**Background**

Repair shops and small machine builders turn long shafts on lathes that swing about 500 mm. Without support the shaft bends and chatters, and its free end can't be faced or bored. They need a steady rest with rollers that clamps to the bed. We expect to sell 200 a year.

**Goals**

- Carry round work from 20 to 200 mm in diameter.
- Take 2,500 N of weight and cutting force together, in any direction across the work.
- Run 100 mm work at 1,200 rpm. Rollers last 5,000 hours at full load.
- Long work is lifted in from above. Opening and closing need no tools and no more than 150 N from either hand. The setting returns within 0.1 mm.
- Each roller is brought up by fingers, at no more than 2 mm a turn, and then locked.

**Constraints**

- Bed: the spindle axis is 240 mm above the flat way. The flat way is 40 mm wide, centred 132 mm to one side of the axis. A 90-degree V ridge, 40 mm wide at the flat's level, is centred 150 mm to the other side.
- The opening between the ways is 220 mm, centred 10 mm toward the V. The ways' lips are 25 to 30 mm thick and clear underneath for 50 mm on each side.
- Two people lift the rest onto the bed, so no single lift exceeds 60 kg.
- Coolant, chips and oil are always present.
- Works cost: no more than 1,200 euros.
- We have turning, milling, drilling, grinding, broaching, sawing, welding, painting and assembly in house. Regional suppliers offer iron, steel and aluminium castings, forgings, laser-cut plate, gears, mouldings, heat treatment, bearings and standard parts.

The designer's answer:

**What one roller really carries**

Three rollers at 120 degrees hold round work without ambiguity. I put one straight above the work and two 30 degrees below the horizontal. The 2,500 N doesn't divide neatly. When it points sideways, one lower roller carries 2,500 / cos 30° = 2,890 N, and the top roller has to hold the work down. I design every arm for 3,000 N.

Plain bronze tips would be cheaper. But 100 mm work at 1,200 rpm runs at 6.3 m/s, and with a friction of 0.1 one tip makes 0.1 x 3,000 x 6.3 = 1.9 kW of heat. So the contacts must roll. The cost aim suggests a bought sealed ball bearing whose outer ring is itself the roller. A 6206, rated at about 19.5 kN, turns at 1,935 rpm and lasts about 2,400 hours. A 6208, 40 x 80 x 18 and rated at about 30 kN, turns at 1,500 rpm: (30/3)³ = 1,000 million turns, or 11,000 hours. I take the 6208. Three 80 mm rollers touch each other when the work is down to 12.4 mm, which is small enough.

**Getting 200 mm work into a ring that stands above the bed**

At 200 mm the rollers reach out to radius 180. If they stayed inside the ring, a ring 72 mm deep would end at radius 252, and the bed is at 240. So the ring keeps a small opening, 272 mm across the bosses, and for thick work the rollers pass in front of it.

Each roller hangs on a flat slide, 40 x 25 x 176, with four M16 holes at 40 mm pitch, tapped through. The axle goes into the first hole and a lock stud into one of the others. The stud travels 42 mm, just over a pitch, so the ranges overlap:

- stud in the last hole: 13 to 72 mm
- stud in the third hole: 68 to 110 mm
- slide turned over, third hole: 68 to 152 mm
- slide turned over, second hole: 148 to 232 mm

One 90 mm stroke would avoid the resetting, but it needs bosses about 50 mm longer and still leaves the rollers hitting the ring. A second set of slides would cost more than two extra holes.

The slides are C45, milled and ground to 39.95 mm for a 40 mm channel. The roller's plane is 29.5 mm from the slide's middle, so it bends with 3,000 x 29.5 = 88 N m. Across a hole, 24 x 25 mm of steel sees about 40 MPa with the thrust, and up to 80 at the stud when the slide is turned over. The axle is 42CrMo4. Tightened to 100 N m, its M16 thread pulls with 100 / (0.2 x 0.016) = 31 kN and clamps the inner ring and an 8 mm spacer to the slide.

**Feeding and locking**

An M12 x 1.5 screw runs in 21 mm of thread in the boss's end wall, so no separate nut is needed. Its 10 mm button pushes a block on the stud, at about 50 MPa under full load, and pulls it back by a T-slot without a spring. The knob seats on the boss at the end of the inward stroke. It has an 8 mm hexagon socket for moving a loaded roller.

For locking, I considered set screws through the channel wall, but they push the slide to one side. Instead the stud passes through a slot in the channel's floor to a nut behind. At 60 N m it pulls with 19 kN. With a friction of 0.15 under both slide and washer, that holds 5.6 kN, and the self-locking screw stands behind it.

**Opening, latching and holding on**

The upper half hinges at 180 mm from the axis and latches at 209 mm on the other side. It opens 100 degrees, past upright, onto a stop face, and its weight keeps it there. A lift-off cap would need no hinge, but the turner would have to put down a heavy casting at every change of work.

With 3,000 N on the top roller, the latch must hold 3,000 x 180 / 389 = 1.4 kN. A bought M16 eye bolt swings up through a slot, and a barrel nut with a 76 mm cross bar draws two milled faces together. With 100 N on each end of the bar, 7.6 N m gives 2.4 kN. The hinge bolt has a shoulder 0.3 mm longer than the eye, so its nut can be tight while the arch swings freely.

One M20 bolt holds the rest down. At 120 N m it pulls with 30 kN. The foot is about 53 mm deep there, and of the 108 mm behind the ring's front face, 86 mm is left beside the hole. Bent between the ways, that part alone would see about 50 MPa. The nut stands behind the ring, in a niche that is open above. Without the niche, the nut's corners would run 5 mm into the ring. The plate under the ways is a separate lift, which keeps the rest itself within two people's reach.

Until the nut is tight, the rest stands unclamped on the bed. A foot that ended at the ring's front face would be 108 mm long, and the rest would tip forward at an estimated 10 degrees. So the foot reaches 32 mm further forward. The centre of gravity then lies about 172 mm above the bed and 62 mm behind the front edge, which gives about 20 degrees. It costs 3.8 kg and up to 32 mm of the carriage's travel.

**Castings or weldments**

A welded ring means cutting, fitting and relieving a dozen pieces 200 times a year. Two patterns pay for themselves at that number, and cast iron wears well against the slides. Both halves are sand cast, with the parting in the middle of the ring, 1.5 degrees of draft and 3 mm of stock on the milled faces. They are stress relieved before milling. Stress in the arch is low: its thinnest section, 54 x 56 with rounded edges, would see about 17 MPa even under the full 290 N m, and even weak grey iron breaks only near 100. The V and the flat pad are scraped to the bed. The clamp plate is sand cast too, but in ductile iron, because it is more highly stressed.

The rest is milled, turned or sawn from bar. Bearings, eye bolt, latch pin, set screw, clamp bolt, washers and standard nuts are bought.

**Putting it together**

The swing bolt is pinned into the lower frame and its pin secured by the set screw. The arch goes on with hinge bolt, washer and nut. The cross bar is pressed into the latch nut, which then runs onto the swing bolt. Each slide is built up with axle, bearing, spacer and stud. The adjusting screw goes into its boss, the feed block drops over the button, and the slide is laid in from the front, with its stud through block and slot. Washer and lock nut follow from behind. The clamp comes last.

**Where it stands against the brief**

- Work of 20 to 200 mm: met, 13 to 232 mm, but in four settings, and all three slides must be reset alike.
- 2,500 N in any direction: met with the rollers in the ring's plane. With the slides turned over, the rollers run 59 mm in front of it, and the top one twists the arch with up to 3,000 x 0.059 = 177 N m. The hand-tightened latch can take only a small part of that, so the hinge gets the rest. Whether its bolt and eye bear that, and how far the arch tilts, has to be worked out before release, then tested.
- 5,000 hours: 11,000 calculated, but the catalogue assumes a housing round the outer ring. The life without one has to be worked out with the bearing's maker. To be tested.
- Loading from above, without tools, at 150 N: met. With 100 N on each end of the bar the latch pulls with 2.4 kN, where 1.4 are needed, and the arch, at an estimated 15 kg with its roller, lifts with about 70 N at the latch end.
- Return within 0.1 mm: the hinge eye has 0.04 mm of play. To be tested.
- Feed: met, 1.5 mm a turn. Locking takes a spanner.
- Bed: met. With 30 mm lips, 22 mm of bolt is still in the nut, and the plate reaches 42 mm under each lip, where 50 are clear.
- 60 kg a lift: about 53 kg as drawn, with the 10 kg clamp apart. The guard named below must stay under the 7 kg that are left. To be weighed.
- Coolant and chips: not shown. The rollers are sealed, but the slides have no wipers. They need oil and a brush. If a trial among chips shows that this isn't enough, wipers must be added before release.
- Guarding the rollers: missed. Not every lathe has a guard that reaches the nips, so the rest must carry its own before release, which adds to the works cost. It must cover both sides of each roller, as lathes also run in reverse, suit work of 20 to 200 mm with the rollers in the ring or 59 mm in front of it, and open with the arch. On 20 mm work the rollers are less than 7 mm apart, which leaves little room between them. Its shape and fixing have to be worked out, and the model doesn't have it yet.
- Works cost: not costed, so the 1,200 euros aren't shown to be kept. Every piece, and the guard, must be priced before release. The bought rollers, the single set of slides and the two cast halves serve it.

Two more weak spots are left. The unclamped rest can still be pushed over forward, at an estimated 20 degrees, so it should be held until the nut is tight, and stored on its back. The other stays open: the T-slot holds the button on only about 15 mm². The button has to pass through the screw's thread in the boss, so screw, button and T-slot must all be enlarged until they bear the key's pull. As drawn, the key may back a roller off only while the work still presses on it. From there to the stop it's fingers only.

design.py (build123d, millimetres) builds the pieces and their assembly, and ends with product, the parts list, where each made piece names the folder of its shop programs. Its other words: bodies: what moves as one, the first standing still; joins: how the copies of a body hold; joints: a tree, each at 0 in the pose drawn; after: joints that move first; holds_by: the pair that keeps a setting, or hand, or load; loose: taken away before the rest moves; stops: copies that meet at the end of a range; couples: gears, screws, belts and cables; order: each copy with the way it comes from, and how far; show: about six seconds of the product at work; comes_out: pulls right out; beside: lies by the product; part_of: the larger machine; yearly: how many are made in a year; spec: the ratings, loads, sizes and flows of such a product.

FILE: design.py
from functools import cache
from math import cos, radians, sin

from build123d import *


# Castings: the origin is on the work's axis, z = 0 is the parting, the front is +z
STOCK, DRAFT = 3, 1.5
RING_BORE_R, RING_R, RING_EDGE_R = 138, 210, 26
ARCH_R, ARCH_CENTRE = 201, (9, 2)  # the arch thins toward the latch
RING_FACE, PAD_FACE = 28, 36  # half thicknesses, as cast and over the milled pads
NECK_W, NECK_L, NECK_R, NECK_BLEND = 262, 220, 25, 12

# Foot: V and flat follow no public standard, and must suit the lathe's bed
CENTRE_HEIGHT, FOOT_TOP, FOOT_CORNER_R = 240, -189, 10
FOOT_LEFT, FOOT_RIGHT = -148, 182
FOOT_BACK, FOOT_FRONT = 80, 60  # the front reaches past the ring, against tipping
RELIEF_LEFT, RELIEF_RIGHT, RELIEF_DEPTH, RELIEF_RAMP = -109, 83, 5, 12
VEE_X, VEE_DEPTH = 150, 20  # 90 degrees
VEE_GROOVE = 3.969  # relief at the V's root, as wide as a stock ball mill
CLAMP_X, CLAMP_Z, CLAMP_HOLE = 10, -44, 22
CROWN_W, CROWN_TOP = 180, -176  # the ledge behind the ring is deepest under the clamp nut
NICHE_W, NICHE_SILL, NICHE_FLOOR = 100, -179, -12  # room for the spanner, open above
CLAMP_SEAT_Y, CLAMP_SEAT_W, CLAMP_SEAT_H, CLAMP_SEAT_END = -181, 70, 20, -20

# Bosses and channels, measured out from the work's axis
TOP, LEFT, RIGHT = 90, 210, 330
BOSS_IN, BOSS_OUT, BOSS_W, BOSS_SIDE_R, BOSS_BLEND = 136, 240, 74, 96, 14
CHANNEL_W, CHANNEL_FLOOR = 40, 17
STUD_IN, STROKE, SLOT_W = 154, 42, 20.5  # more than a hole pitch, so that the ranges overlap
POCKET_W, POCKET_FLOOR = 26, -8  # the feed block runs in it, under the slide
SLOT_IN = 156  # centre of the inner end of slot and pocket; the wall before it stops the roller
HOLD_AT, HOLD_D, HOLD_MOUTH_D, HOLD_SPAN = (228, 12.5), 6.6, 14, (-30, 11)  # a counterbored hole holds each boss for milling

# Hinge
HINGE_X, LUG_R, LUG_TAPER, LUG_BLEND, LAP_R = 180, 30, 8, 2.5, 33
HEEL_ANGLE, SHOULDER_ANGLE = 52, -48  # these faces meet when the arch is open
ARCH_END_Y, FRAME_END_Y = 5, -10
EYE_BORE, LUG_BORE = 25, 17  # the bolt's shoulder bears on the ring between them

# Latch
LATCH_X, LATCH_Y, LATCH_PIN_D, LATCH_PIN_L = -209, -23, 16, 70
BLOCK_OUT, BLOCK_IN, BLOCK_CORNER_R, BLOCK_BLEND = -233, -151, 8, 5
FRAME_BLOCK = [(BLOCK_OUT, 30), (BLOCK_OUT, -32), (-212, -66), (-196, -66), (-178, -54), (BLOCK_IN, -16), (BLOCK_IN, 30)]
ARCH_BLOCK = [(BLOCK_OUT, -30), (BLOCK_IN, -30), (BLOCK_IN, 11), (-175, 34), (-230, 34)]
FORK_W, FORK_DEPTH, FORK_END = 18, 41, -197
GRUB_THREAD, GRUB_L, GRUB_KEY, GRUB_Z = 6, 12, 3, -22  # a set screw in the rear cheek holds the pin
LATCH_SEAT_Y, LATCH_SEAT_W = 31, 37

# Slides and rollers
SLIDE_W, SLIDE_T, SLIDE_L, SLIDE_NOSE, SLIDE_EDGE = CHANNEL_W - 0.05, 25, 176, 28, 0.5  # ground to suit its channel
HOLE_PITCH, HOLES, SLIDE_THREAD, STUD_HOLE = 40, 4, 16, 2  # every hole is tapped through, for axle or stud, from either face
SETTINGS = {TOP: 80, LEFT: 90, RIGHT: 94}  # each roller's distance from the work's axis
ROLLER_BORE, ROLLER_D, ROLLER_W, INNER_RING_D = 40, 80, 18, 52.8  # sealed bearing 6208, ISO 15
SPACER_D, SPACER_BORE, SPACER_T = 50, ROLLER_BORE + 0.1, CHANNEL_FLOOR - ROLLER_W / 2
AXLE_SEAT_D, AXLE_SEAT_L, AXLE_L = ROLLER_BORE + 0.01, 25.5, 49  # k5 seat
AXLE_HEAD_H, HEX_AF, HEX_H, UNDERCUT = 15, 27, 10, 2
STUD_D, STUD_TIP, STUD_TAIL, STUD_END, LOCK_THREAD = 16, CHANNEL_FLOOR + SLIDE_T, -33, -68, 16
COLLAR_D, COLLAR_H = 20, 3  # seats the stud on the slide
STUD_AF = 10  # flats for moving the stud to another hole

# Feed: the screw runs in the boss, and its button pushes and pulls a block on the stud
FEED_THREAD, KNOB_D, KNOB_H = 12, 18, 12
SOCKET_AF, SOCKET_DEPTH = 8, 6
BUTTON_D, BUTTON_H, BUTTON_NECK_D, BUTTON_NECK_L = 10, 4.5, 6.5, 8
FEED_BLOCK_W, FEED_BLOCK_H, FEED_BLOCK_REACH, FEED_BLOCK_BORE = 25, 21.5, 10, 16.5
THRUST_AT, TEE_W, TEE_L, TEE_R, TEE_THROAT, TEE_DEPTH = 11, 15, 5, 2.2, 7, 14  # the button's T-slot, from the stud's axis
SCREW_L = BOSS_OUT - STUD_IN - THRUST_AT  # the knob seats on the boss at the end of the stroke

# Hinge bolt, swing bolt and latch nut
HINGE_HEAD_D, HINGE_AF, HINGE_PLAY, HINGE_THREAD, HINGE_THREAD_FROM, HINGE_TIP = 38, 32, 0.3, 16, 31, 58
BALL_D, EYE_W, EYE_HOLE, LATCH_THREAD, SWING_L, SWING_THREAD_L = 32, 17, LATCH_PIN_D + 0.04, 16, 80, 38  # eye bolt DIN 444 B, hole H9
BARREL_D, BARREL_H, SKIRT_D, SKIRT_H, BARREL_TAP_L, BARREL_HOLE_L = 31, 80, 34, 30, 36, 42
BAR_D, BAR_AT, BAR_ANGLE = 9, 70, 48
BAR_L = 76  # its ends just clear the arch

# Bed clamp
PLATE_L, PLATE_W, PLATE_T, PLATE_CORNER_R, PLATE_DRAFT = 304, 112, 38, 16, 3
RIB_L, RIB_GAP, RIB_H, END_PAD_W, END_PAD_H = 206, 66, 12, 14, 3
HEAD_SLOT_L, HEAD_SLOT_W = 50, 30.5  # keeps the bolt from turning
CLAMP_THREAD, CLAMP_BOLT_L, CLAMP_HEAD_AF, CLAMP_HEAD_H = 20, 140, 30, 12.5  # for bed lips up to 32 thick
TALL_NUT_AF, TALL_NUT_H, TALL_NUT_AT = 36, 40, 122  # 120 N m clamps with 30 kN
PLATE_AT, PLATE_ANGLE = (-81, 361), 53

# ISO 261 pitches, coarse but for the feed's; M16 nuts (ISO 4032) and washers (ISO 7089, DIN 6340)
MOUTH = 0.5  # chamfer of a tapped hole
PITCH = {6: 1, 12: 1.5, 16: 2, 20: 2.5}
NUT_AF, NUT_H = 24, 14.8
WASHER_BORE, WASHER_D, WASHER_T, LOCK_WASHER_D, LOCK_WASHER_T = 17, 30, 3, 45, 6

CAST_FACE, PADS_FROM = PAD_FACE + STOCK, FOOT_TOP + 2 * NECK_BLEND
LATCH_PIN_BORE = LATCH_PIN_D + 0.02  # a push fit, which leaves the iron cheeks unstrained
SLIDE_HOLES = [(i * HOLE_PITCH, 0) for i in range(HOLES)]
POCKET_OUT = STUD_IN + STROKE + FEED_BLOCK_REACH  # centre of the pocket's outer end
FEED_BLOCK_NOSE = SLOT_IN - STUD_IN  # centre of the block's inner end, from the stud's axis
FEED_TAP_L = BOSS_OUT - POCKET_OUT - POCKET_W / 2
UP = (Align.CENTER, Align.CENTER, Align.MIN)
DOWN = (Align.CENTER, Align.CENTER, Align.MAX)


def polar(r, angle, x=0):
    return x + r * cos(radians(angle)), r * sin(radians(angle))


def drafted(outline, height, taper=DRAFT):
    """A prism that narrows to both sides of the parting."""
    with BuildPart() as prism:
        extrude(outline, height, dir=(0, 0, 1), taper=taper)
        mirror(about=Plane.XY)
    return prism.part


def revolved(profile):
    """A solid of revolution about z from (diameter, z) corners."""
    with BuildPart() as body:
        with BuildSketch(Plane.XZ):
            Polygon((0, profile[0][1]), *[(d / 2, z) for d, z in profile], (0, profile[-1][1]), align=None)
        revolve(axis=Axis.Z)
    return body.part


def relief_d(thread):
    return thread - 1.5 * PITCH[thread]


def threaded_end(thread, shoulder, tip):
    """Corners of a thread, from its chamfered tip to the relief at its shoulder."""
    step = PITCH[thread] if tip > shoulder else -PITCH[thread]
    return [(relief_d(thread), tip), (thread, tip - 0.75 * step), (thread, shoulder + 2 * step), (relief_d(thread), shoulder + 2 * step), (relief_d(thread), shoulder)]


@cache
def boss():
    """The barrel-sided block for one channel, along +x."""
    with BuildPart() as block:
        with BuildSketch(Plane.YZ.offset(BOSS_IN - 2 * BOSS_BLEND)):
            Rectangle(2 * BOSS_W, 2 * CAST_FACE)
            for side in (1, -1):
                with Locations((side * (BOSS_SIDE_R - BOSS_W / 2), 0)):
                    Circle(BOSS_SIDE_R, mode=Mode.INTERSECT)
        extrude(amount=BOSS_OUT)
        with BuildSketch(mode=Mode.PRIVATE) as reach:
            Rectangle(2 * (BOSS_OUT + STOCK), 2 * BOSS_W)
        add(drafted(reach.sketch, 2 * PAD_FACE), mode=Mode.INTERSECT)
    return block.part


def cast_half(ring, angles, block, ends, lug_side):
    """Blends bosses and latch block into a ring, keeps what lies within its ends, and adds the hinge lug."""
    with BuildPart() as half:
        add(ring)
        with Locations(*[Rot(Z=angle) for angle in angles]):
            add(boss())
        fillet(half.edges(Select.NEW), BOSS_BLEND)
        with BuildSketch(mode=Mode.PRIVATE) as outline:
            Polygon(*block, align=None)
            fillet(outline.vertices(), BLOCK_CORNER_R)
        add(drafted(outline.sketch, CAST_FACE))
        fillet(half.edges(Select.NEW), BLOCK_BLEND)
        add(revolved([(2 * BOSS_IN + 3, -2 * RING_FACE), (2 * BOSS_IN, 0), (2 * BOSS_IN + 3, 2 * RING_FACE)]), mode=Mode.SUBTRACT)
        with BuildSketch(mode=Mode.PRIVATE) as kept:
            Polygon(*ends, align=None)
        add(drafted(kept.sketch, 2 * FOOT_BACK), mode=Mode.INTERSECT)
        with BuildSketch(mode=Mode.PRIVATE) as lug:
            with Locations((HINGE_X, 0)):
                Circle(LUG_R)
        add(drafted(lug.sketch, CAST_FACE, LUG_TAPER))
        fillet(half.edges(Select.NEW), LUG_BLEND)
        with BuildPart(Pos(HINGE_X, 0, -lug_side * STOCK) * Rot(X=90 + 90 * lug_side), mode=Mode.SUBTRACT) as lap:
            Cone(LUG_R + 0.5, LUG_R + 2, CAST_FACE, align=UP)
            fillet(lap.edges().filter_by(GeomType.CIRCLE).sort_by(SortBy.RADIUS)[0], STOCK)
    return half.part


def machine_half(casting, angles, lug_side, bore):
    """The cuts that both halves share: pads, joint, hinge lap, and a channel in each boss."""
    with BuildPart() as half:
        add(casting)
        with Locations((0, PADS_FROM, PAD_FACE), (0, PADS_FROM, -PAD_FACE - 2 * STOCK)):
            Box(3 * BOSS_OUT, 2 * BOSS_OUT, 2 * STOCK, align=(Align.CENTER, Align.MIN, Align.MIN), mode=Mode.SUBTRACT)
        with Locations((-HINGE_X, lug_side * STOCK)):
            Box(HINGE_X, 2 * STOCK, 3 * PAD_FACE, mode=Mode.SUBTRACT)
        with Locations((HINGE_X, 0)):
            Cylinder(LAP_R, CAST_FACE, align=DOWN if lug_side > 0 else UP, mode=Mode.SUBTRACT)
            Hole(bore / 2)
        for angle in angles:
            with Locations(Rot(Z=angle)):
                with Locations((BOSS_OUT + STOCK, 0)):
                    Box(2 * STOCK, BOSS_W + 6, 3 * PAD_FACE, mode=Mode.SUBTRACT)
                with Locations((BOSS_OUT, 0, CHANNEL_FLOOR)):
                    Box(BOSS_OUT, CHANNEL_W, PAD_FACE, align=UP, mode=Mode.SUBTRACT)
                with Locations(Plane.YZ.offset(BOSS_OUT)):
                    CounterSinkHole(FEED_THREAD / 2, FEED_THREAD / 2 + MOUTH, BOSS_OUT - POCKET_OUT, 90)
                with Locations(HOLD_AT):
                    Hole(HOLD_D / 2)
                    for z, away in zip(HOLD_SPAN, (-1, 1)):  # counterbores, ending in the drill's point
                        add(revolved([(HOLD_D / 2, z - away * 0.3 * (HOLD_MOUTH_D - HOLD_D / 2)), (HOLD_MOUTH_D, z), (HOLD_MOUTH_D, away * CAST_FACE)]), mode=Mode.SUBTRACT)
            for end, width, floor in ((STUD_IN + STROKE, SLOT_W, -CAST_FACE), (POCKET_OUT, POCKET_W, POCKET_FLOOR)):  # the stud's slot, the block's pocket
                with BuildSketch(Plane.XY.offset(floor).rotated((0, 0, angle))):
                    with Locations(((SLOT_IN + end) / 2, 0)):
                        SlotCenterToCenter(end - SLOT_IN, width)
                extrude(amount=2 * CAST_FACE, mode=Mode.SUBTRACT)
    return half.part


def open_slot(end, width, y, depth):
    """A round-ended slot that runs out of the latch block toward -x, from the height y downward."""
    with BuildPart() as slot:
        with BuildSketch(Plane.XZ.offset(-y)):
            with Locations((end - PAD_FACE, 0)):
                SlotCenterToCenter(2 * PAD_FACE, width)
        extrude(amount=depth)
    return slot.part


@cache
def cast_lower_frame():
    sole, relief = -CENTRE_HEIGHT - STOCK - 1, RELIEF_DEPTH - CENTRE_HEIGHT
    with BuildPart() as body:
        with BuildSketch() as outline:
            Circle(RING_R)
            Rectangle(NECK_W, NECK_L, align=(Align.CENTER, Align.MAX))
            fillet(outline.vertices().filter_by_position(Axis.Y, FOOT_TOP, -RING_BORE_R), NECK_R)
            Circle(RING_BORE_R, mode=Mode.SUBTRACT)
        extrude(amount=RING_FACE, both=True)
        rims = body.faces().filter_by(Plane.XY).edges()
        fillet(rims.filter_by_position(Axis.Y, -RING_R, RING_R), RING_EDGE_R)
        with BuildSketch(mode=Mode.PRIVATE) as foot:
            Polygon((FOOT_LEFT, FOOT_TOP), (FOOT_LEFT, sole), (RELIEF_LEFT - RELIEF_RAMP, sole), (RELIEF_LEFT, relief),
                    (RELIEF_RIGHT, relief), (RELIEF_RIGHT + RELIEF_RAMP, sole), (VEE_X - VEE_DEPTH + 1, sole),
                    (VEE_X, sole + VEE_DEPTH - 1), (VEE_X + VEE_DEPTH - 1, sole), (FOOT_RIGHT, sole), (FOOT_RIGHT, FOOT_TOP), align=None)
            fillet(foot.vertices().group_by(Axis.Y)[-1], FOOT_CORNER_R)
            with BuildLine():
                crown = ThreePointArc((CLAMP_X + CROWN_W / 2, FOOT_TOP), (CLAMP_X, CROWN_TOP), (CLAMP_X - CROWN_W / 2, FOOT_TOP))
                Line(crown @ 1, crown @ 0)
            make_face()
            fillet(foot.vertices().filter_by_position(Axis.Y, FOOT_TOP - 1, 0).filter_by_position(Axis.X, -NECK_W / 2, NECK_W / 2), NECK_R)
        add(drafted(foot.sketch, FOOT_BACK + STOCK))
        fillet(body.edges(Select.NEW), NECK_BLEND)
        split(bisect_by=Plane.XY.offset(FOOT_FRONT), keep=Keep.BOTTOM)
    far = 2 * BOSS_OUT
    ends = [(-far, STOCK), (-far, -far), polar(far, SHOULDER_ANGLE, HINGE_X), polar(FRAME_END_Y / sin(radians(SHOULDER_ANGLE)), SHOULDER_ANGLE, HINGE_X), (BLOCK_IN, FRAME_END_Y), (BLOCK_IN, STOCK)]
    with BuildPart() as casting:
        add(cast_half(body.part, (LEFT, RIGHT), FRAME_BLOCK, ends, 1))
        with BuildPart(mode=Mode.SUBTRACT) as pocket:  # the niche in the ring's back
            with BuildSketch(Plane.XY.offset(-FOOT_BACK - STOCK)):
                with Locations((CLAMP_X, NICHE_SILL)):
                    RectangleRounded(NICHE_W, NICHE_W, NECK_BLEND, align=(Align.CENTER, Align.MIN))
            extrude(amount=FOOT_BACK + STOCK + NICHE_FLOOR, taper=2)
            fillet(pocket.edges().group_by(Axis.Z)[-1], BLOCK_BLEND)
    return casting.part


def make_lower_frame():
    with BuildPart() as frame:
        add(machine_half(cast_lower_frame(), (LEFT, RIGHT), 1, LUG_BORE))
        split(bisect_by=Plane.XY.offset(-FOOT_BACK))
        split(bisect_by=Plane.XZ.offset(CENTRE_HEIGHT), keep=Keep.BOTTOM)
        with BuildSketch():  # the bed's V
            with Locations((VEE_X, -CENTRE_HEIGHT)):
                RegularPolygon(VEE_DEPTH, 4)
                SlotCenterToCenter(2 * VEE_DEPTH, VEE_GROOVE, rotation=90)
        extrude(amount=FOOT_BACK, both=True, mode=Mode.SUBTRACT)
        with BuildSketch(Plane.XY.offset(CLAMP_SEAT_END)):  # the clamp nut's seat
            with Locations((CLAMP_X, CLAMP_SEAT_Y + CLAMP_SEAT_H / 2)):
                SlotOverall(CLAMP_SEAT_W, CLAMP_SEAT_H)
        extrude(amount=-FOOT_BACK, mode=Mode.SUBTRACT)
        with Locations(Pos(CLAMP_X, CLAMP_SEAT_Y, CLAMP_Z) * Rot(X=90)):
            Cylinder(CLAMP_HOLE / 2, CENTRE_HEIGHT + CLAMP_SEAT_Y, align=UP, mode=Mode.SUBTRACT)
        add(open_slot(FORK_END, FORK_W, 0, FORK_DEPTH), mode=Mode.SUBTRACT)
        with Locations((LATCH_X, LATCH_Y)):
            Hole(LATCH_PIN_BORE / 2)
        with Locations(Plane.YZ.offset(LATCH_X) * Pos(LATCH_Y, GRUB_Z)):
            Cylinder(GRUB_THREAD / 2, LATCH_X - BLOCK_OUT, align=DOWN, mode=Mode.SUBTRACT)
    return frame.part


@cache
def cast_upper_arch():
    with BuildPart() as ring:
        with BuildSketch():
            with Locations(ARCH_CENTRE):
                Circle(ARCH_R)
            Circle(RING_BORE_R, mode=Mode.SUBTRACT)
        extrude(amount=RING_FACE, both=True)
        fillet(ring.faces().filter_by(Plane.XY).edges(), RING_EDGE_R)
    far = 2 * BOSS_OUT
    ends = [(-far, -STOCK), (BLOCK_IN, -STOCK), (BLOCK_IN, ARCH_END_Y), polar(ARCH_END_Y / sin(radians(HEEL_ANGLE)), HEEL_ANGLE, HINGE_X), polar(far, HEEL_ANGLE, HINGE_X), (-far, far)]
    return cast_half(ring.part, (TOP,), ARCH_BLOCK, ends, -1)


def make_upper_arch():
    with BuildPart() as arch:
        add(machine_half(cast_upper_arch(), (TOP,), -1, EYE_BORE))
        with Locations(Pos(HINGE_X, 0, -PAD_FACE) * Rot(X=180)):  # lead-in for the hinge bolt
            CounterSinkHole(EYE_BORE / 2, EYE_BORE / 2 + MOUTH, PAD_FACE, 90)
        add(open_slot(LATCH_X, LATCH_SEAT_W, 2 * LATCH_SEAT_Y, LATCH_SEAT_Y), mode=Mode.SUBTRACT)
        add(open_slot(LATCH_X, FORK_W, LATCH_SEAT_Y, LATCH_SEAT_Y), mode=Mode.SUBTRACT)
    return arch.part


def make_slide():
    with BuildPart() as slide:
        with Locations((SLIDE_L / 2 - SLIDE_NOSE, 0)):
            Box(SLIDE_L, SLIDE_W, SLIDE_T, align=UP)
        chamfer(slide.faces().filter_by(Plane.XY).edges(), SLIDE_EDGE)
        with Locations(*SLIDE_HOLES):
            Hole(SLIDE_THREAD / 2)
        chamfer(slide.edges().filter_by(GeomType.CIRCLE), MOUTH)
    return slide.part


AXLE = [*threaded_end(SLIDE_THREAD, AXLE_SEAT_L, AXLE_L), (AXLE_SEAT_D - 1, AXLE_SEAT_L), (AXLE_SEAT_D, AXLE_SEAT_L - 1.5),
        (AXLE_SEAT_D, UNDERCUT), (AXLE_SEAT_D - 1, UNDERCUT), (AXLE_SEAT_D - 1, 0), (SPACER_D - 1, 0), (SPACER_D, -0.5), (SPACER_D, -AXLE_HEAD_H)]


def make_roller_axle():
    with BuildPart() as axle:
        add(revolved(AXLE))
        with BuildSketch(Plane.XY.offset(-AXLE_HEAD_H)):
            Circle(SPACER_D)
            RegularPolygon(HEX_AF / 2, 6, major_radius=False, mode=Mode.SUBTRACT)
        extrude(amount=HEX_H, mode=Mode.SUBTRACT)
    return axle.part


def make_ring(bore, outside, width):
    """Spacers, washers and the bearing's inner ring."""
    with BuildPart() as ring:
        Cylinder(outside / 2, width, align=UP)
        Hole(bore / 2)
    return ring.part


def make_roller_spacer():
    return make_ring(SPACER_BORE, SPACER_D, SPACER_T)


def make_outer_ring():
    with BuildPart() as ring:
        add(make_ring(INNER_RING_D + 0.6, ROLLER_D, ROLLER_W))
        fillet(ring.edges().filter_by(GeomType.CIRCLE).group_by(SortBy.RADIUS)[-1], 1.5)
        with Locations((0, 0, 0), (0, 0, ROLLER_W)):  # the seals lie below the faces
            Cylinder(ROLLER_D / 2 - 5.5, 3, mode=Mode.SUBTRACT)
    return ring.part


STUD_TAIL_D = relief_d(LOCK_THREAD)
STUD = [(STUD_TAIL_D - 1, -FOOT_BACK), (STUD_TAIL_D, 0.5 - FOOT_BACK), *threaded_end(LOCK_THREAD, STUD_TAIL, STUD_END), (STUD_D - 1, STUD_TAIL), (STUD_D, STUD_TAIL + 0.5),
        (STUD_D, CHANNEL_FLOOR - COLLAR_H), (COLLAR_D, CHANNEL_FLOOR - COLLAR_H), (COLLAR_D, CHANNEL_FLOOR - 0.3), (COLLAR_D - 0.6, CHANNEL_FLOOR),
        *threaded_end(SLIDE_THREAD, CHANNEL_FLOOR, STUD_TIP)[::-1]]
CENTRE_D = 5  # lathe centres, 90 degrees


def make_lock_stud():
    with BuildPart() as stud:
        add(revolved(STUD))
        with Locations((0, 0, -FOOT_BACK)):
            Cone(CENTRE_D / 2, 0, CENTRE_D / 2, align=UP, mode=Mode.SUBTRACT)
            with GridLocations(STUD_AF + STUD_D, 0, 2, 1):
                Box(STUD_D, STUD_D, FOOT_BACK + STUD_END - 1, align=UP, mode=Mode.SUBTRACT)
        with Locations((0, 0, STUD_TIP)):
            Cone(0, CENTRE_D / 2, CENTRE_D / 2, align=DOWN, mode=Mode.SUBTRACT)
    return stud.part


def make_feed_block():
    with BuildPart() as block:
        with BuildSketch():
            with Locations(((FEED_BLOCK_NOSE + FEED_BLOCK_REACH) / 2, 0)):
                SlotCenterToCenter(FEED_BLOCK_REACH - FEED_BLOCK_NOSE, FEED_BLOCK_W)
        extrude(amount=FEED_BLOCK_H)
        Hole(FEED_BLOCK_BORE / 2)
        with BuildSketch():  # open at the rear, so that the block drops over the button
            with Locations((THRUST_AT, 0)):
                RectangleRounded(TEE_L, TEE_W, TEE_R, align=(Align.MIN, Align.CENTER))
                Rectangle(FEED_BLOCK_W, TEE_THROAT, align=(Align.MIN, Align.CENTER))
        extrude(amount=TEE_DEPTH, mode=Mode.SUBTRACT)
    return block.part


BUTTON_NECK = (BUTTON_H - SCREW_L, BUTTON_H + BUTTON_NECK_L - SCREW_L)
SCREW_CENTRE_D = 3
SCREW = [(BUTTON_D - 0.6, -SCREW_L), (BUTTON_D, 0.3 - SCREW_L), (BUTTON_D, BUTTON_NECK[0]), *[(BUTTON_NECK_D, z) for z in BUTTON_NECK],
         (BUTTON_D, BUTTON_NECK[1]), *threaded_end(FEED_THREAD, 0, BUTTON_NECK[1])[1:], (KNOB_D - 1, 0), (KNOB_D, 0.5), (KNOB_D, KNOB_H - 1), (KNOB_D - 2, KNOB_H)]


def make_adjusting_screw():
    with BuildPart() as screw:
        add(revolved(SCREW))
        with BuildSketch(Plane.XY.offset(KNOB_H)):
            RegularPolygon(SOCKET_AF / 2, 6, major_radius=False)
        extrude(amount=-SOCKET_DEPTH, mode=Mode.SUBTRACT)
        with Locations((0, 0, KNOB_H)):  # chip room
            Hole(SOCKET_AF / 2, SOCKET_DEPTH + 2)
        with Locations((0, 0, -SCREW_L)):
            Cone(SCREW_CENTRE_D / 2, 0, SCREW_CENTRE_D / 2, align=UP, mode=Mode.SUBTRACT)
    return screw.part


HINGE_HEAD_Z = -PAD_FACE - HINGE_PLAY
LUG_SEAT_D, EYE_SEAT_D = LUG_BORE - 0.02, EYE_BORE - 0.04
HINGE_BOLT = [*threaded_end(HINGE_THREAD, HINGE_THREAD_FROM, HINGE_TIP), (LUG_SEAT_D - 1, HINGE_THREAD_FROM), (LUG_SEAT_D, HINGE_THREAD_FROM - 1), (LUG_SEAT_D, 0),
              (EYE_SEAT_D - 0.6, 0), (EYE_SEAT_D, -0.3), (EYE_SEAT_D, HINGE_HEAD_Z),
              (HINGE_HEAD_D, HINGE_HEAD_Z), (HINGE_HEAD_D, HINGE_HEAD_Z - HEX_H + 1.5), (HINGE_AF, HINGE_HEAD_Z - HEX_H)]


def make_hinge_bolt():
    with BuildPart() as bolt:
        add(revolved(HINGE_BOLT))
        with BuildSketch():
            RegularPolygon(HINGE_AF / 2, 6, major_radius=False)
        extrude(amount=HINGE_TIP, both=True, mode=Mode.INTERSECT)
        with Locations((0, 0, HINGE_TIP)):
            Cone(0, CENTRE_D / 2, CENTRE_D / 2, align=DOWN, mode=Mode.SUBTRACT)
    return bolt.part


SWING_SHANK = [(relief_d(LATCH_THREAD), SWING_L), (LATCH_THREAD, SWING_L - 1.5), (LATCH_THREAD, 0)]


def make_swing_bolt():
    with BuildPart() as bolt:
        Sphere(BALL_D / 2)
        Box(BALL_D, EYE_W, BALL_D, mode=Mode.INTERSECT)
        add(revolved(SWING_SHANK))
        with Locations(Plane.XZ):
            Hole(EYE_HOLE / 2)
    return bolt.part


BARREL = [(BARREL_D - 3, BARREL_H), (BARREL_D, BARREL_H - 1.5), (BARREL_D, SKIRT_H + 3), (SKIRT_D, SKIRT_H), (SKIRT_D, 0.5), (SKIRT_D - 1, 0)]


def make_latch_nut():
    with BuildPart() as nut:
        add(revolved(BARREL))
        with Locations(Rot(X=180)):
            CounterSinkHole(LATCH_THREAD / 2, LATCH_THREAD / 2 + MOUTH, BARREL_TAP_L, 90)
            Hole((LATCH_THREAD - PITCH[LATCH_THREAD]) / 2, BARREL_HOLE_L)
        with Locations(Pos(Z=BAR_AT) * Rot(Y=90)):
            Hole(BAR_D / 2)
    return nut.part


BAR = [(BAR_D - 1, BAR_L / 2), (BAR_D + 0.03, BAR_L / 2 - 1), (BAR_D + 0.03, 1 - BAR_L / 2), (BAR_D - 1, -BAR_L / 2)]


def make_cross_bar():
    return revolved(BAR)


@cache
def cast_clamp_plate():
    with BuildPart() as plate:
        with BuildSketch(Plane.XY.offset(-STOCK)):
            RectangleRounded(PLATE_L, PLATE_W, PLATE_CORNER_R)
        extrude(amount=STOCK + PLATE_T + RIB_H, taper=PLATE_DRAFT)
        chamfer(plate.edges().group_by(Axis.Z)[-1], 1.5)
        with BuildPart(mode=Mode.SUBTRACT) as hollow:  # leaves a rib along each side and a pad at each end
            with BuildSketch(Plane.XY.offset(PLATE_T + RIB_H)) as outline:
                Rectangle(PLATE_L - 2 * END_PAD_W, 2 * PLATE_W)
                with Locations((0, PLATE_W), (0, -PLATE_W)):
                    Rectangle(RIB_L, 2 * PLATE_W - RIB_GAP, mode=Mode.SUBTRACT)
                fillet(outline.vertices(), 6)
            extrude(amount=-RIB_H, taper=2 * PLATE_DRAFT)
            fillet(hollow.edges().group_by(Axis.Z)[0], 3)
        with Locations(*[(side * PLATE_L / 2, 0, PLATE_T + END_PAD_H + STOCK) for side in (1, -1)]):
            Box(4 * END_PAD_W, PLATE_W, RIB_H, align=UP, mode=Mode.SUBTRACT)
    return plate.part


def make_clamp_plate():
    with BuildPart() as plate:
        add(cast_clamp_plate())
        split(bisect_by=Plane.XY)
        with Locations(*[(side * PLATE_L / 2, 0, PLATE_T + END_PAD_H) for side in (1, -1)]):
            Box(4 * END_PAD_W, PLATE_W, 2 * STOCK, align=UP, mode=Mode.SUBTRACT)
        with BuildSketch():
            SlotOverall(HEAD_SLOT_L, HEAD_SLOT_W)
        extrude(amount=CLAMP_HEAD_H, mode=Mode.SUBTRACT)
        Hole(CLAMP_HOLE / 2)
    return plate.part


TALL_NUT = [(TALL_NUT_AF - 9, TALL_NUT_H), (TALL_NUT_AF + 7, TALL_NUT_H - 8), (TALL_NUT_AF + 7, 2.5), (TALL_NUT_AF - 1, 0)]


def make_nut(across, thread, profile):
    with BuildPart() as nut:
        with BuildSketch():
            RegularPolygon(across / 2, 6, major_radius=False)
        extrude(amount=max(z for _, z in profile))
        add(revolved(profile), mode=Mode.INTERSECT)
        Hole(thread / 2)
        chamfer(nut.edges().filter_by(GeomType.CIRCLE).group_by(SortBy.RADIUS)[0], MOUTH)
    return nut.part


def make_clamp_nut():
    return make_nut(TALL_NUT_AF, CLAMP_THREAD, TALL_NUT)


def make_clamp_bolt():
    with BuildPart() as bolt:
        with BuildSketch():
            RegularPolygon(CLAMP_HEAD_AF / 2, 6, major_radius=False)
        extrude(amount=CLAMP_HEAD_H)
        Cylinder(CLAMP_THREAD / 2, CLAMP_BOLT_L, align=DOWN)
    return bolt.part


def make_set_screw():
    with BuildPart() as screw:
        Cylinder(GRUB_THREAD / 2, GRUB_L, align=DOWN)
        chamfer(screw.edges().group_by(Axis.Z)[0], 0.6)
        with BuildSketch():
            RegularPolygon(GRUB_KEY / 2, 6, major_radius=False)
        extrude(amount=-0.39 * GRUB_L, mode=Mode.SUBTRACT)
    return screw.part


def make_dowel(d, length):
    with BuildPart() as pin:
        Cylinder(d / 2, length, align=UP)
        chamfer(pin.edges().filter_by(GeomType.CIRCLE), d / 10)
    return pin.part


if __name__ == "__main__":
    rest = Pos(Z=FOOT_BACK)
    bosses = [rest * Rot(Z=angle) for angle in SETTINGS]
    rollers = [place * Pos(r, 0, -ROLLER_W / 2) for place, r in zip(bosses, SETTINGS.values())]
    studs = [place * Pos(r + STUD_HOLE * HOLE_PITCH, 0) for place, r in zip(bosses, SETTINGS.values())]
    hinge, latch = rest * Pos(HINGE_X, 0), rest * Pos(LATCH_X, LATCH_Y)
    barrel = rest * Pos(LATCH_X, LATCH_SEAT_Y) * Rot(X=-90) * Rot(Z=BAR_ANGLE)
    clamp = Pos(*PLATE_AT) * Rot(Z=PLATE_ANGLE)
    nut = make_nut(NUT_AF, LOCK_THREAD, [(NUT_AF, 0), (NUT_AF + 5.2, 2), (NUT_AF + 5.2, NUT_H - 2), (NUT_AF, NUT_H)])
    assembly = Compound(children=[
        rest * make_lower_frame(),  # Lower frame
        rest * make_upper_arch(),  # Upper arch
        *[place * Pos(Z=ROLLER_W + SPACER_T) * make_slide() for place in rollers],  # Slide
        *[place * make_roller_axle() for place in rollers],  # Roller axle
        *[place * Pos(Z=ROLLER_W) * make_roller_spacer() for place in rollers],  # Roller spacer
        *[place * make_ring(ROLLER_BORE, INNER_RING_D, ROLLER_W) for place in rollers],  # Roller inner ring
        *[place * make_outer_ring() for place in rollers],  # Roller outer ring
        *[place * make_lock_stud() for place in studs],  # Lock stud
        *[place * Pos(Z=POCKET_FLOOR) * make_feed_block() for place in studs],  # Feed block
        *[place * Pos(Z=-PAD_FACE - LOCK_WASHER_T) * make_ring(WASHER_BORE, LOCK_WASHER_D, LOCK_WASHER_T) for place in studs],  # Lock washer
        *[place * Pos(Z=-PAD_FACE - LOCK_WASHER_T - NUT_H) * nut for place in studs],  # Lock nut
        *[place * Pos(THRUST_AT + SCREW_L, 0) * Rot(Y=90) * make_adjusting_screw() for place in studs],  # Adjusting screw
        hinge * make_hinge_bolt(),  # Hinge bolt
        hinge * Pos(Z=PAD_FACE) * make_ring(WASHER_BORE, WASHER_D, WASHER_T),  # Hinge washer
        hinge * Pos(Z=PAD_FACE + WASHER_T) * nut,  # Hinge nut
        latch * Rot(X=-90) * make_swing_bolt(),  # Swing bolt
        latch * Pos(Z=PAD_FACE - LATCH_PIN_L) * make_dowel(LATCH_PIN_D, LATCH_PIN_L),  # Latch pin
        latch * Pos(-LATCH_PIN_D / 2 - GRUB_L, 0, GRUB_Z) * Rot(Y=-90) * make_set_screw(),  # Set screw
        barrel * make_latch_nut(),  # Latch nut
        barrel * Pos(Z=BAR_AT) * Rot(Y=90) * make_cross_bar(),  # Cross bar
        clamp * make_clamp_plate(),  # Clamp plate
        clamp * Pos(Z=CLAMP_HEAD_H) * Rot(X=180) * make_clamp_bolt(),  # Clamp bolt
        clamp * Pos(Z=TALL_NUT_AT) * Rot(Z=30) * make_clamp_nut(),  # Clamp nut
    ])

CREAM, BLACK, BEARING = "#ebe6d2 paint", "blackened steel", "sealed ball bearing 6208-2RS"
OPEN, SWUNG, UNDONE, SLACK = HEEL_ANGLE - SHOULDER_ANGLE, 116, 1080, 180  # arch, swing bolt, latch nut, lock nuts
FEED = PITCH[FEED_THREAD] / 360
ARMS = [(n, angle, r, *(("arch", "Upper arch-1") if angle == TOP else ("frame", "Lower frame-1"))) for n, (angle, r) in enumerate(SETTINGS.items(), 1)]


def thread(male, d, start, end):
    return {"male": male, "d": d, "pitch": PITCH[d], "from": start, "to": end}


def turns(mm, d):
    return 360 * mm / PITCH[d]


def travel(r):
    """Inward from the setting r: out until the roller meets its boss, in until the knob meets the boss's end."""
    return [r + ROLLER_D / 2 - BOSS_IN, r + STUD_HOLE * HOLE_PITCH - STUD_IN]


def arm_joints(n, angle, r, body, casting):
    inward = [*polar(-1, angle), 0]
    roller, stud = [*polar(r, angle), FOOT_BACK], [*polar(r + STUD_HOLE * HOLE_PITCH, angle), FOOT_BACK]
    return [
        {"name": f"feed {n}", "type": "screw", "on": body, "moves": f"screw {n}", "at": stud, "axis": inward, "pitch": PITCH[FEED_THREAD],
         "range": [mm / FEED for mm in travel(r)], "after": {f"lock {n}": SLACK}},
        {"name": f"block {n}", "type": "slide", "on": body, "moves": f"block {n}", "at": stud, "axis": inward, "range": travel(r)},
        {"name": f"slide {n}", "type": "slide", "on": body, "moves": f"slide {n}", "at": stud, "axis": inward, "range": travel(r), "holds_by": [f"Lock washer-{n}", casting]},
        {"name": f"lock {n}", "type": "screw", "on": f"slide {n}", "moves": f"lock nut {n}", "at": stud, "axis": [0, 0, -1], "pitch": PITCH[LOCK_THREAD],
         "range": [0, turns(-STUD_END - PAD_FACE - LOCK_WASHER_T - NUT_H, LOCK_THREAD)]},
        {"name": f"roller {n}", "type": "hinge", "on": f"slide {n}", "moves": f"roller {n}", "at": roller, "axis": [0, 0, 1]},
    ]


def feed_threads(angles):
    return [thread(False, FEED_THREAD, [*polar(BOSS_OUT, angle), 0], [*polar(BOSS_OUT - FEED_TAP_L, angle), 0]) for angle in angles]


def centred(r):
    """The turns of the three screws that put every roller at r."""
    return {f"feed {n}": (setting - r) / FEED for n, _, setting, *_ in ARMS}


product = {
    "name": "Three-roller steady rest",
    "yearly": 200,
    "pieces": {  # 42CrMo4 is bought hardened and tempered; the castings' fitting faces stay bare
        "Lower frame": {"folder": "lower_frame", "material": "cast iron", "finish": CREAM,
                        "threads": [*feed_threads((LEFT, RIGHT)), thread(False, GRUB_THREAD, [BLOCK_OUT, LATCH_Y, GRUB_Z], [LATCH_X - LATCH_PIN_D / 2, LATCH_Y, GRUB_Z])]},
        "Upper arch": {"folder": "upper_arch", "material": "cast iron", "finish": CREAM, "threads": feed_threads((TOP,))},
        "Slide": {"folder": "slide", "material": "steel C45", "finish": "steel",
                  "threads": [thread(False, SLIDE_THREAD, [*at, 0], [*at, SLIDE_T]) for at in SLIDE_HOLES]},
        "Roller axle": {"folder": "roller_axle", "material": "alloy steel 42CrMo4", "finish": BLACK,
                        "threads": [thread(True, SLIDE_THREAD, [0, 0, AXLE_SEAT_L], [0, 0, AXLE_L])]},
        "Roller spacer": {"folder": "roller_spacer", "material": "steel C45", "finish": BLACK},
        "Roller inner ring": {"bought": BEARING, "material": "bearing steel 100Cr6", "finish": "steel", "grams": 130},
        "Roller outer ring": {"bought": BEARING, "material": "bearing steel 100Cr6", "finish": BLACK, "grams": 240},
        "Lock stud": {"folder": "lock_stud", "material": "alloy steel 42CrMo4", "finish": BLACK,
                      "threads": [thread(True, SLIDE_THREAD, [0, 0, CHANNEL_FLOOR], [0, 0, STUD_TIP]), thread(True, LOCK_THREAD, [0, 0, STUD_TAIL], [0, 0, STUD_END])]},
        "Feed block": {"folder": "feed_block", "material": "steel C45", "finish": BLACK},
        "Lock washer": {"bought": "DIN 6340 clamping washer 17 x 45 x 6", "material": "steel", "finish": BLACK, "grams": 64},
        "Lock nut": {"bought": "ISO4032 M16", "finish": BLACK},
        "Adjusting screw": {"folder": "adjusting_screw", "material": "alloy steel 42CrMo4", "finish": BLACK,
                            "threads": [thread(True, FEED_THREAD, [0, 0, 0], [0, 0, BUTTON_NECK[1]])]},
        "Hinge bolt": {"folder": "hinge_bolt", "material": "alloy steel 42CrMo4", "finish": BLACK,
                       "threads": [thread(True, HINGE_THREAD, [0, 0, HINGE_THREAD_FROM], [0, 0, HINGE_TIP])]},
        "Hinge washer": {"bought": "ISO7089 M16", "finish": CREAM},
        "Hinge nut": {"bought": "ISO4032 M16", "finish": CREAM},
        "Swing bolt": {"bought": "DIN 444 B eye bolt M16 x 80, class 8.8", "material": "steel", "finish": BLACK, "grams": 170,
                       "threads": [thread(True, LATCH_THREAD, [0, 0, SWING_L - SWING_THREAD_L], [0, 0, SWING_L])]},
        "Latch pin": {"bought": "ISO 2338 parallel pin 16 h8 x 70", "material": "steel", "finish": CREAM, "grams": 110},  # only its ends are painted over
        "Set screw": {"bought": "ISO4026 M6x12", "finish": BLACK},
        "Latch nut": {"folder": "latch_nut", "material": "steel C45", "finish": BLACK,
                      "threads": [thread(False, LATCH_THREAD, [0, 0, 0], [0, 0, BARREL_TAP_L])]},
        "Cross bar": {"folder": "cross_bar", "material": "steel C45", "finish": BLACK},
        "Clamp plate": {"folder": "clamp_plate", "material": "ductile iron", "finish": "#9b9c96 paint"},
        "Clamp bolt": {"bought": "ISO4017 M20x140", "finish": BLACK},
        "Clamp nut": {"folder": "clamp_nut", "material": "steel C45", "finish": BLACK},
    },
    "bodies": {
        "frame": ["Lower frame-1"],
        "arch": ["Upper arch-1"],
        "swing bolt": ["Swing bolt-1"],
        "latch nut": ["Latch nut-1", "Cross bar-1"],
        "bed clamp": ["Clamp plate-1", "Clamp bolt-1"],
        "clamp nut": ["Clamp nut-1"],
        **{f"slide {n}": [f"{piece}-{n}" for piece in ("Slide", "Roller axle", "Roller spacer", "Roller inner ring", "Lock stud", "Lock washer")] for n, *_ in ARMS},
        **{f"{body} {n}": [f"{piece}-{n}"] for n, *_ in ARMS for body, piece in (("screw", "Adjusting screw"), ("block", "Feed block"), ("lock nut", "Lock nut"), ("roller", "Roller outer ring"))},
    },
    "joins": [
        ["Cross bar-1", "Latch nut-1", "press"],
        *[[f"Roller inner ring-{n}", f"Roller axle-{n}", "press"] for n, *_ in ARMS],
    ],
    "joints": [
        {"name": "swing", "type": "hinge", "on": "frame", "moves": "swing bolt", "at": [LATCH_X, LATCH_Y, FOOT_BACK], "axis": [0, 0, 1], "range": [0, SWUNG],
         "after": {"latch": UNDONE}, "holds_by": ["Latch nut-1", "Upper arch-1"]},
        {"name": "latch", "type": "screw", "on": "swing bolt", "moves": "latch nut", "at": [LATCH_X, LATCH_SEAT_Y, FOOT_BACK], "axis": [0, 1, 0],
         "pitch": PITCH[LATCH_THREAD], "range": [0, turns(SWING_L + LATCH_Y - LATCH_SEAT_Y + 2, LATCH_THREAD)], "comes_out": True},
        {"name": "arch", "type": "hinge", "on": "frame", "moves": "arch", "at": [HINGE_X, 0, FOOT_BACK], "axis": [0, 0, -1], "range": [0, OPEN],
         "after": {"latch": UNDONE, "swing": SWUNG}, "holds_by": ["Latch nut-1", "Upper arch-1"]},
        *[joint for arm in ARMS for joint in arm_joints(*arm)],
        {"name": "bed clamp", "type": "slide", "on": "frame", "moves": "bed clamp", "at": [*PLATE_AT, 0], "axis": [-1, 0, 0], "range": [0, PLATE_L], "loose": True},
        {"name": "clamp nut", "type": "screw", "on": "bed clamp", "moves": "clamp nut", "at": [*PLATE_AT, TALL_NUT_AT], "axis": [0, 0, 1],
         "pitch": PITCH[CLAMP_THREAD], "range": [turns(PLATE_T - TALL_NUT_AT, CLAMP_THREAD), turns(CLAMP_HEAD_H + CLAMP_BOLT_L - TALL_NUT_AT + 2, CLAMP_THREAD)], "comes_out": True},
    ],
    "couples": [
        *[{"follows": f"block {n}", "drive": f"feed {n}", "ratio": FEED, "between": [f"Feed block-{n}", f"Adjusting screw-{n}"]} for n, *_ in ARMS],
        *[{"follows": f"slide {n}", "drive": f"block {n}", "ratio": 1, "between": [f"Lock stud-{n}", f"Feed block-{n}"]} for n, *_ in ARMS],
    ],
    "stops": [
        {"joint": "arch", "at": 0, "between": ["Upper arch-1", "Lower frame-1"]},
        {"joint": "arch", "at": OPEN, "between": ["Upper arch-1", "Lower frame-1"]},
        {"joint": "swing", "at": SWUNG, "between": ["Swing bolt-1", "Lower frame-1"]},
        {"joint": "latch", "at": 0, "between": ["Latch nut-1", "Upper arch-1"]},
        *[stop for n, _, r, _, casting in ARMS for stop in (
            {"joint": f"slide {n}", "at": travel(r)[0], "between": [f"Roller outer ring-{n}", casting]},
            {"joint": f"feed {n}", "at": travel(r)[1] / FEED, "between": [f"Adjusting screw-{n}", casting]})],
    ],
    "order": [
        {"put": ["Lower frame-1"]},
        {"put": ["Swing bolt-1"], "from": [0, 1, 0], "travel": 60},
        {"put": ["Latch pin-1"], "from": [0, 0, 1], "travel": 80},
        {"put": ["Set screw-1"], "from": [-1, 0, 0], "travel": 25},
        {"put": ["Upper arch-1"], "from": [0, 1, 0], "travel": 90},
        {"put": ["Hinge bolt-1"], "from": [0, 0, -1], "travel": 110},
        {"put": ["Hinge washer-1"], "from": [0, 0, 1], "travel": 30},
        {"put": ["Hinge nut-1"], "from": [0, 0, 1], "travel": 30},
        {"group": "barrel", "steps": [{"put": ["Latch nut-1"]}, {"put": ["Cross bar-1"], "from": [cos(radians(BAR_ANGLE)), 0, -sin(radians(BAR_ANGLE))], "travel": 80}]},
        {"put": ["@barrel"], "from": [0, 1, 0], "travel": 40},
        *[step for n, angle, *_ in ARMS for step in (
            {"group": f"slide {n}", "steps": [
                {"put": [f"Roller axle-{n}"]},
                {"put": [f"Roller inner ring-{n}", f"Roller outer ring-{n}"], "from": [0, 0, 1], "travel": 60},
                {"put": [f"Roller spacer-{n}"], "from": [0, 0, 1], "travel": 40},
                {"put": [f"Slide-{n}"], "from": [0, 0, 1], "travel": 30},
                {"put": [f"Lock stud-{n}"], "from": [0, 0, -1], "travel": 30}]},
            {"put": [f"Adjusting screw-{n}"], "from": [*polar(1, angle), 0], "travel": 80},
            {"put": [f"Feed block-{n}"], "from": [0, 0, 1], "travel": 50},
            {"put": [f"@slide {n}"], "from": [0, 0, 1], "travel": 130},
            {"put": [f"Lock washer-{n}"], "from": [0, 0, -1], "travel": 50},
            {"put": [f"Lock nut-{n}"], "from": [0, 0, -1], "travel": 45})],
        {"group": "bed clamp", "steps": [
            {"put": ["Clamp bolt-1"]},
            {"put": ["Clamp plate-1"], "from": [0, 0, 1], "travel": 160},
            {"put": ["Clamp nut-1"], "from": [0, 0, 1], "travel": 40}]},
        {"put": ["@bed clamp"], "from": [0, 0, 1], "travel": 120},
    ],
    "show": [
        {"move": {"bed clamp": PLATE_L, "latch": UNDONE}, "seconds": 0.8},
        {"move": {"swing": SWUNG}, "seconds": 0.5},
        {"move": {"arch": OPEN}, "seconds": 1},
        {"move": {"arch": 0}, "seconds": 1},
        {"move": {"swing": 0}, "seconds": 0.5},
        {"move": {"latch": 0, **{f"lock {n}": SLACK for n, *_ in ARMS}}, "seconds": 0.6},
        {"move": centred(75), "seconds": 1.2},
        {"move": {f"lock {n}": 0 for n, *_ in ARMS}, "seconds": 0.4},
        {"move": {f"roller {n}": 720 for n, *_ in ARMS}, "seconds": 1, "steady": True},
    ],
    "spec": {
        "mates": [["Lower frame-1", "lathe bed V 90 degrees and flat way"], ["Clamp plate-1", "lathe bed lips"], ["Roller axle-1", "shaft seat 6208"]],
        # the knurl brings a roller up to the work; lifting the full load takes 5 N m on a hexagon key
        "work": [{"drive": f"feed {n}", "by": "hand", "out": f"slide {n}", "travel": 22, "newtons": 200} for n, *_ in ARMS],
        "loads": [{"on": f"Roller outer ring-{n}", "newtons": 3000, "way": [*polar(1, angle), 0]} for n, angle, *_ in ARMS],
        "grams": 64000,  # rest and bed clamp together, which are lifted apart
    },
    "part_of": "lathe",
    "beside": ["Clamp plate-1", "Clamp bolt-1", "Clamp nut-1"],
}
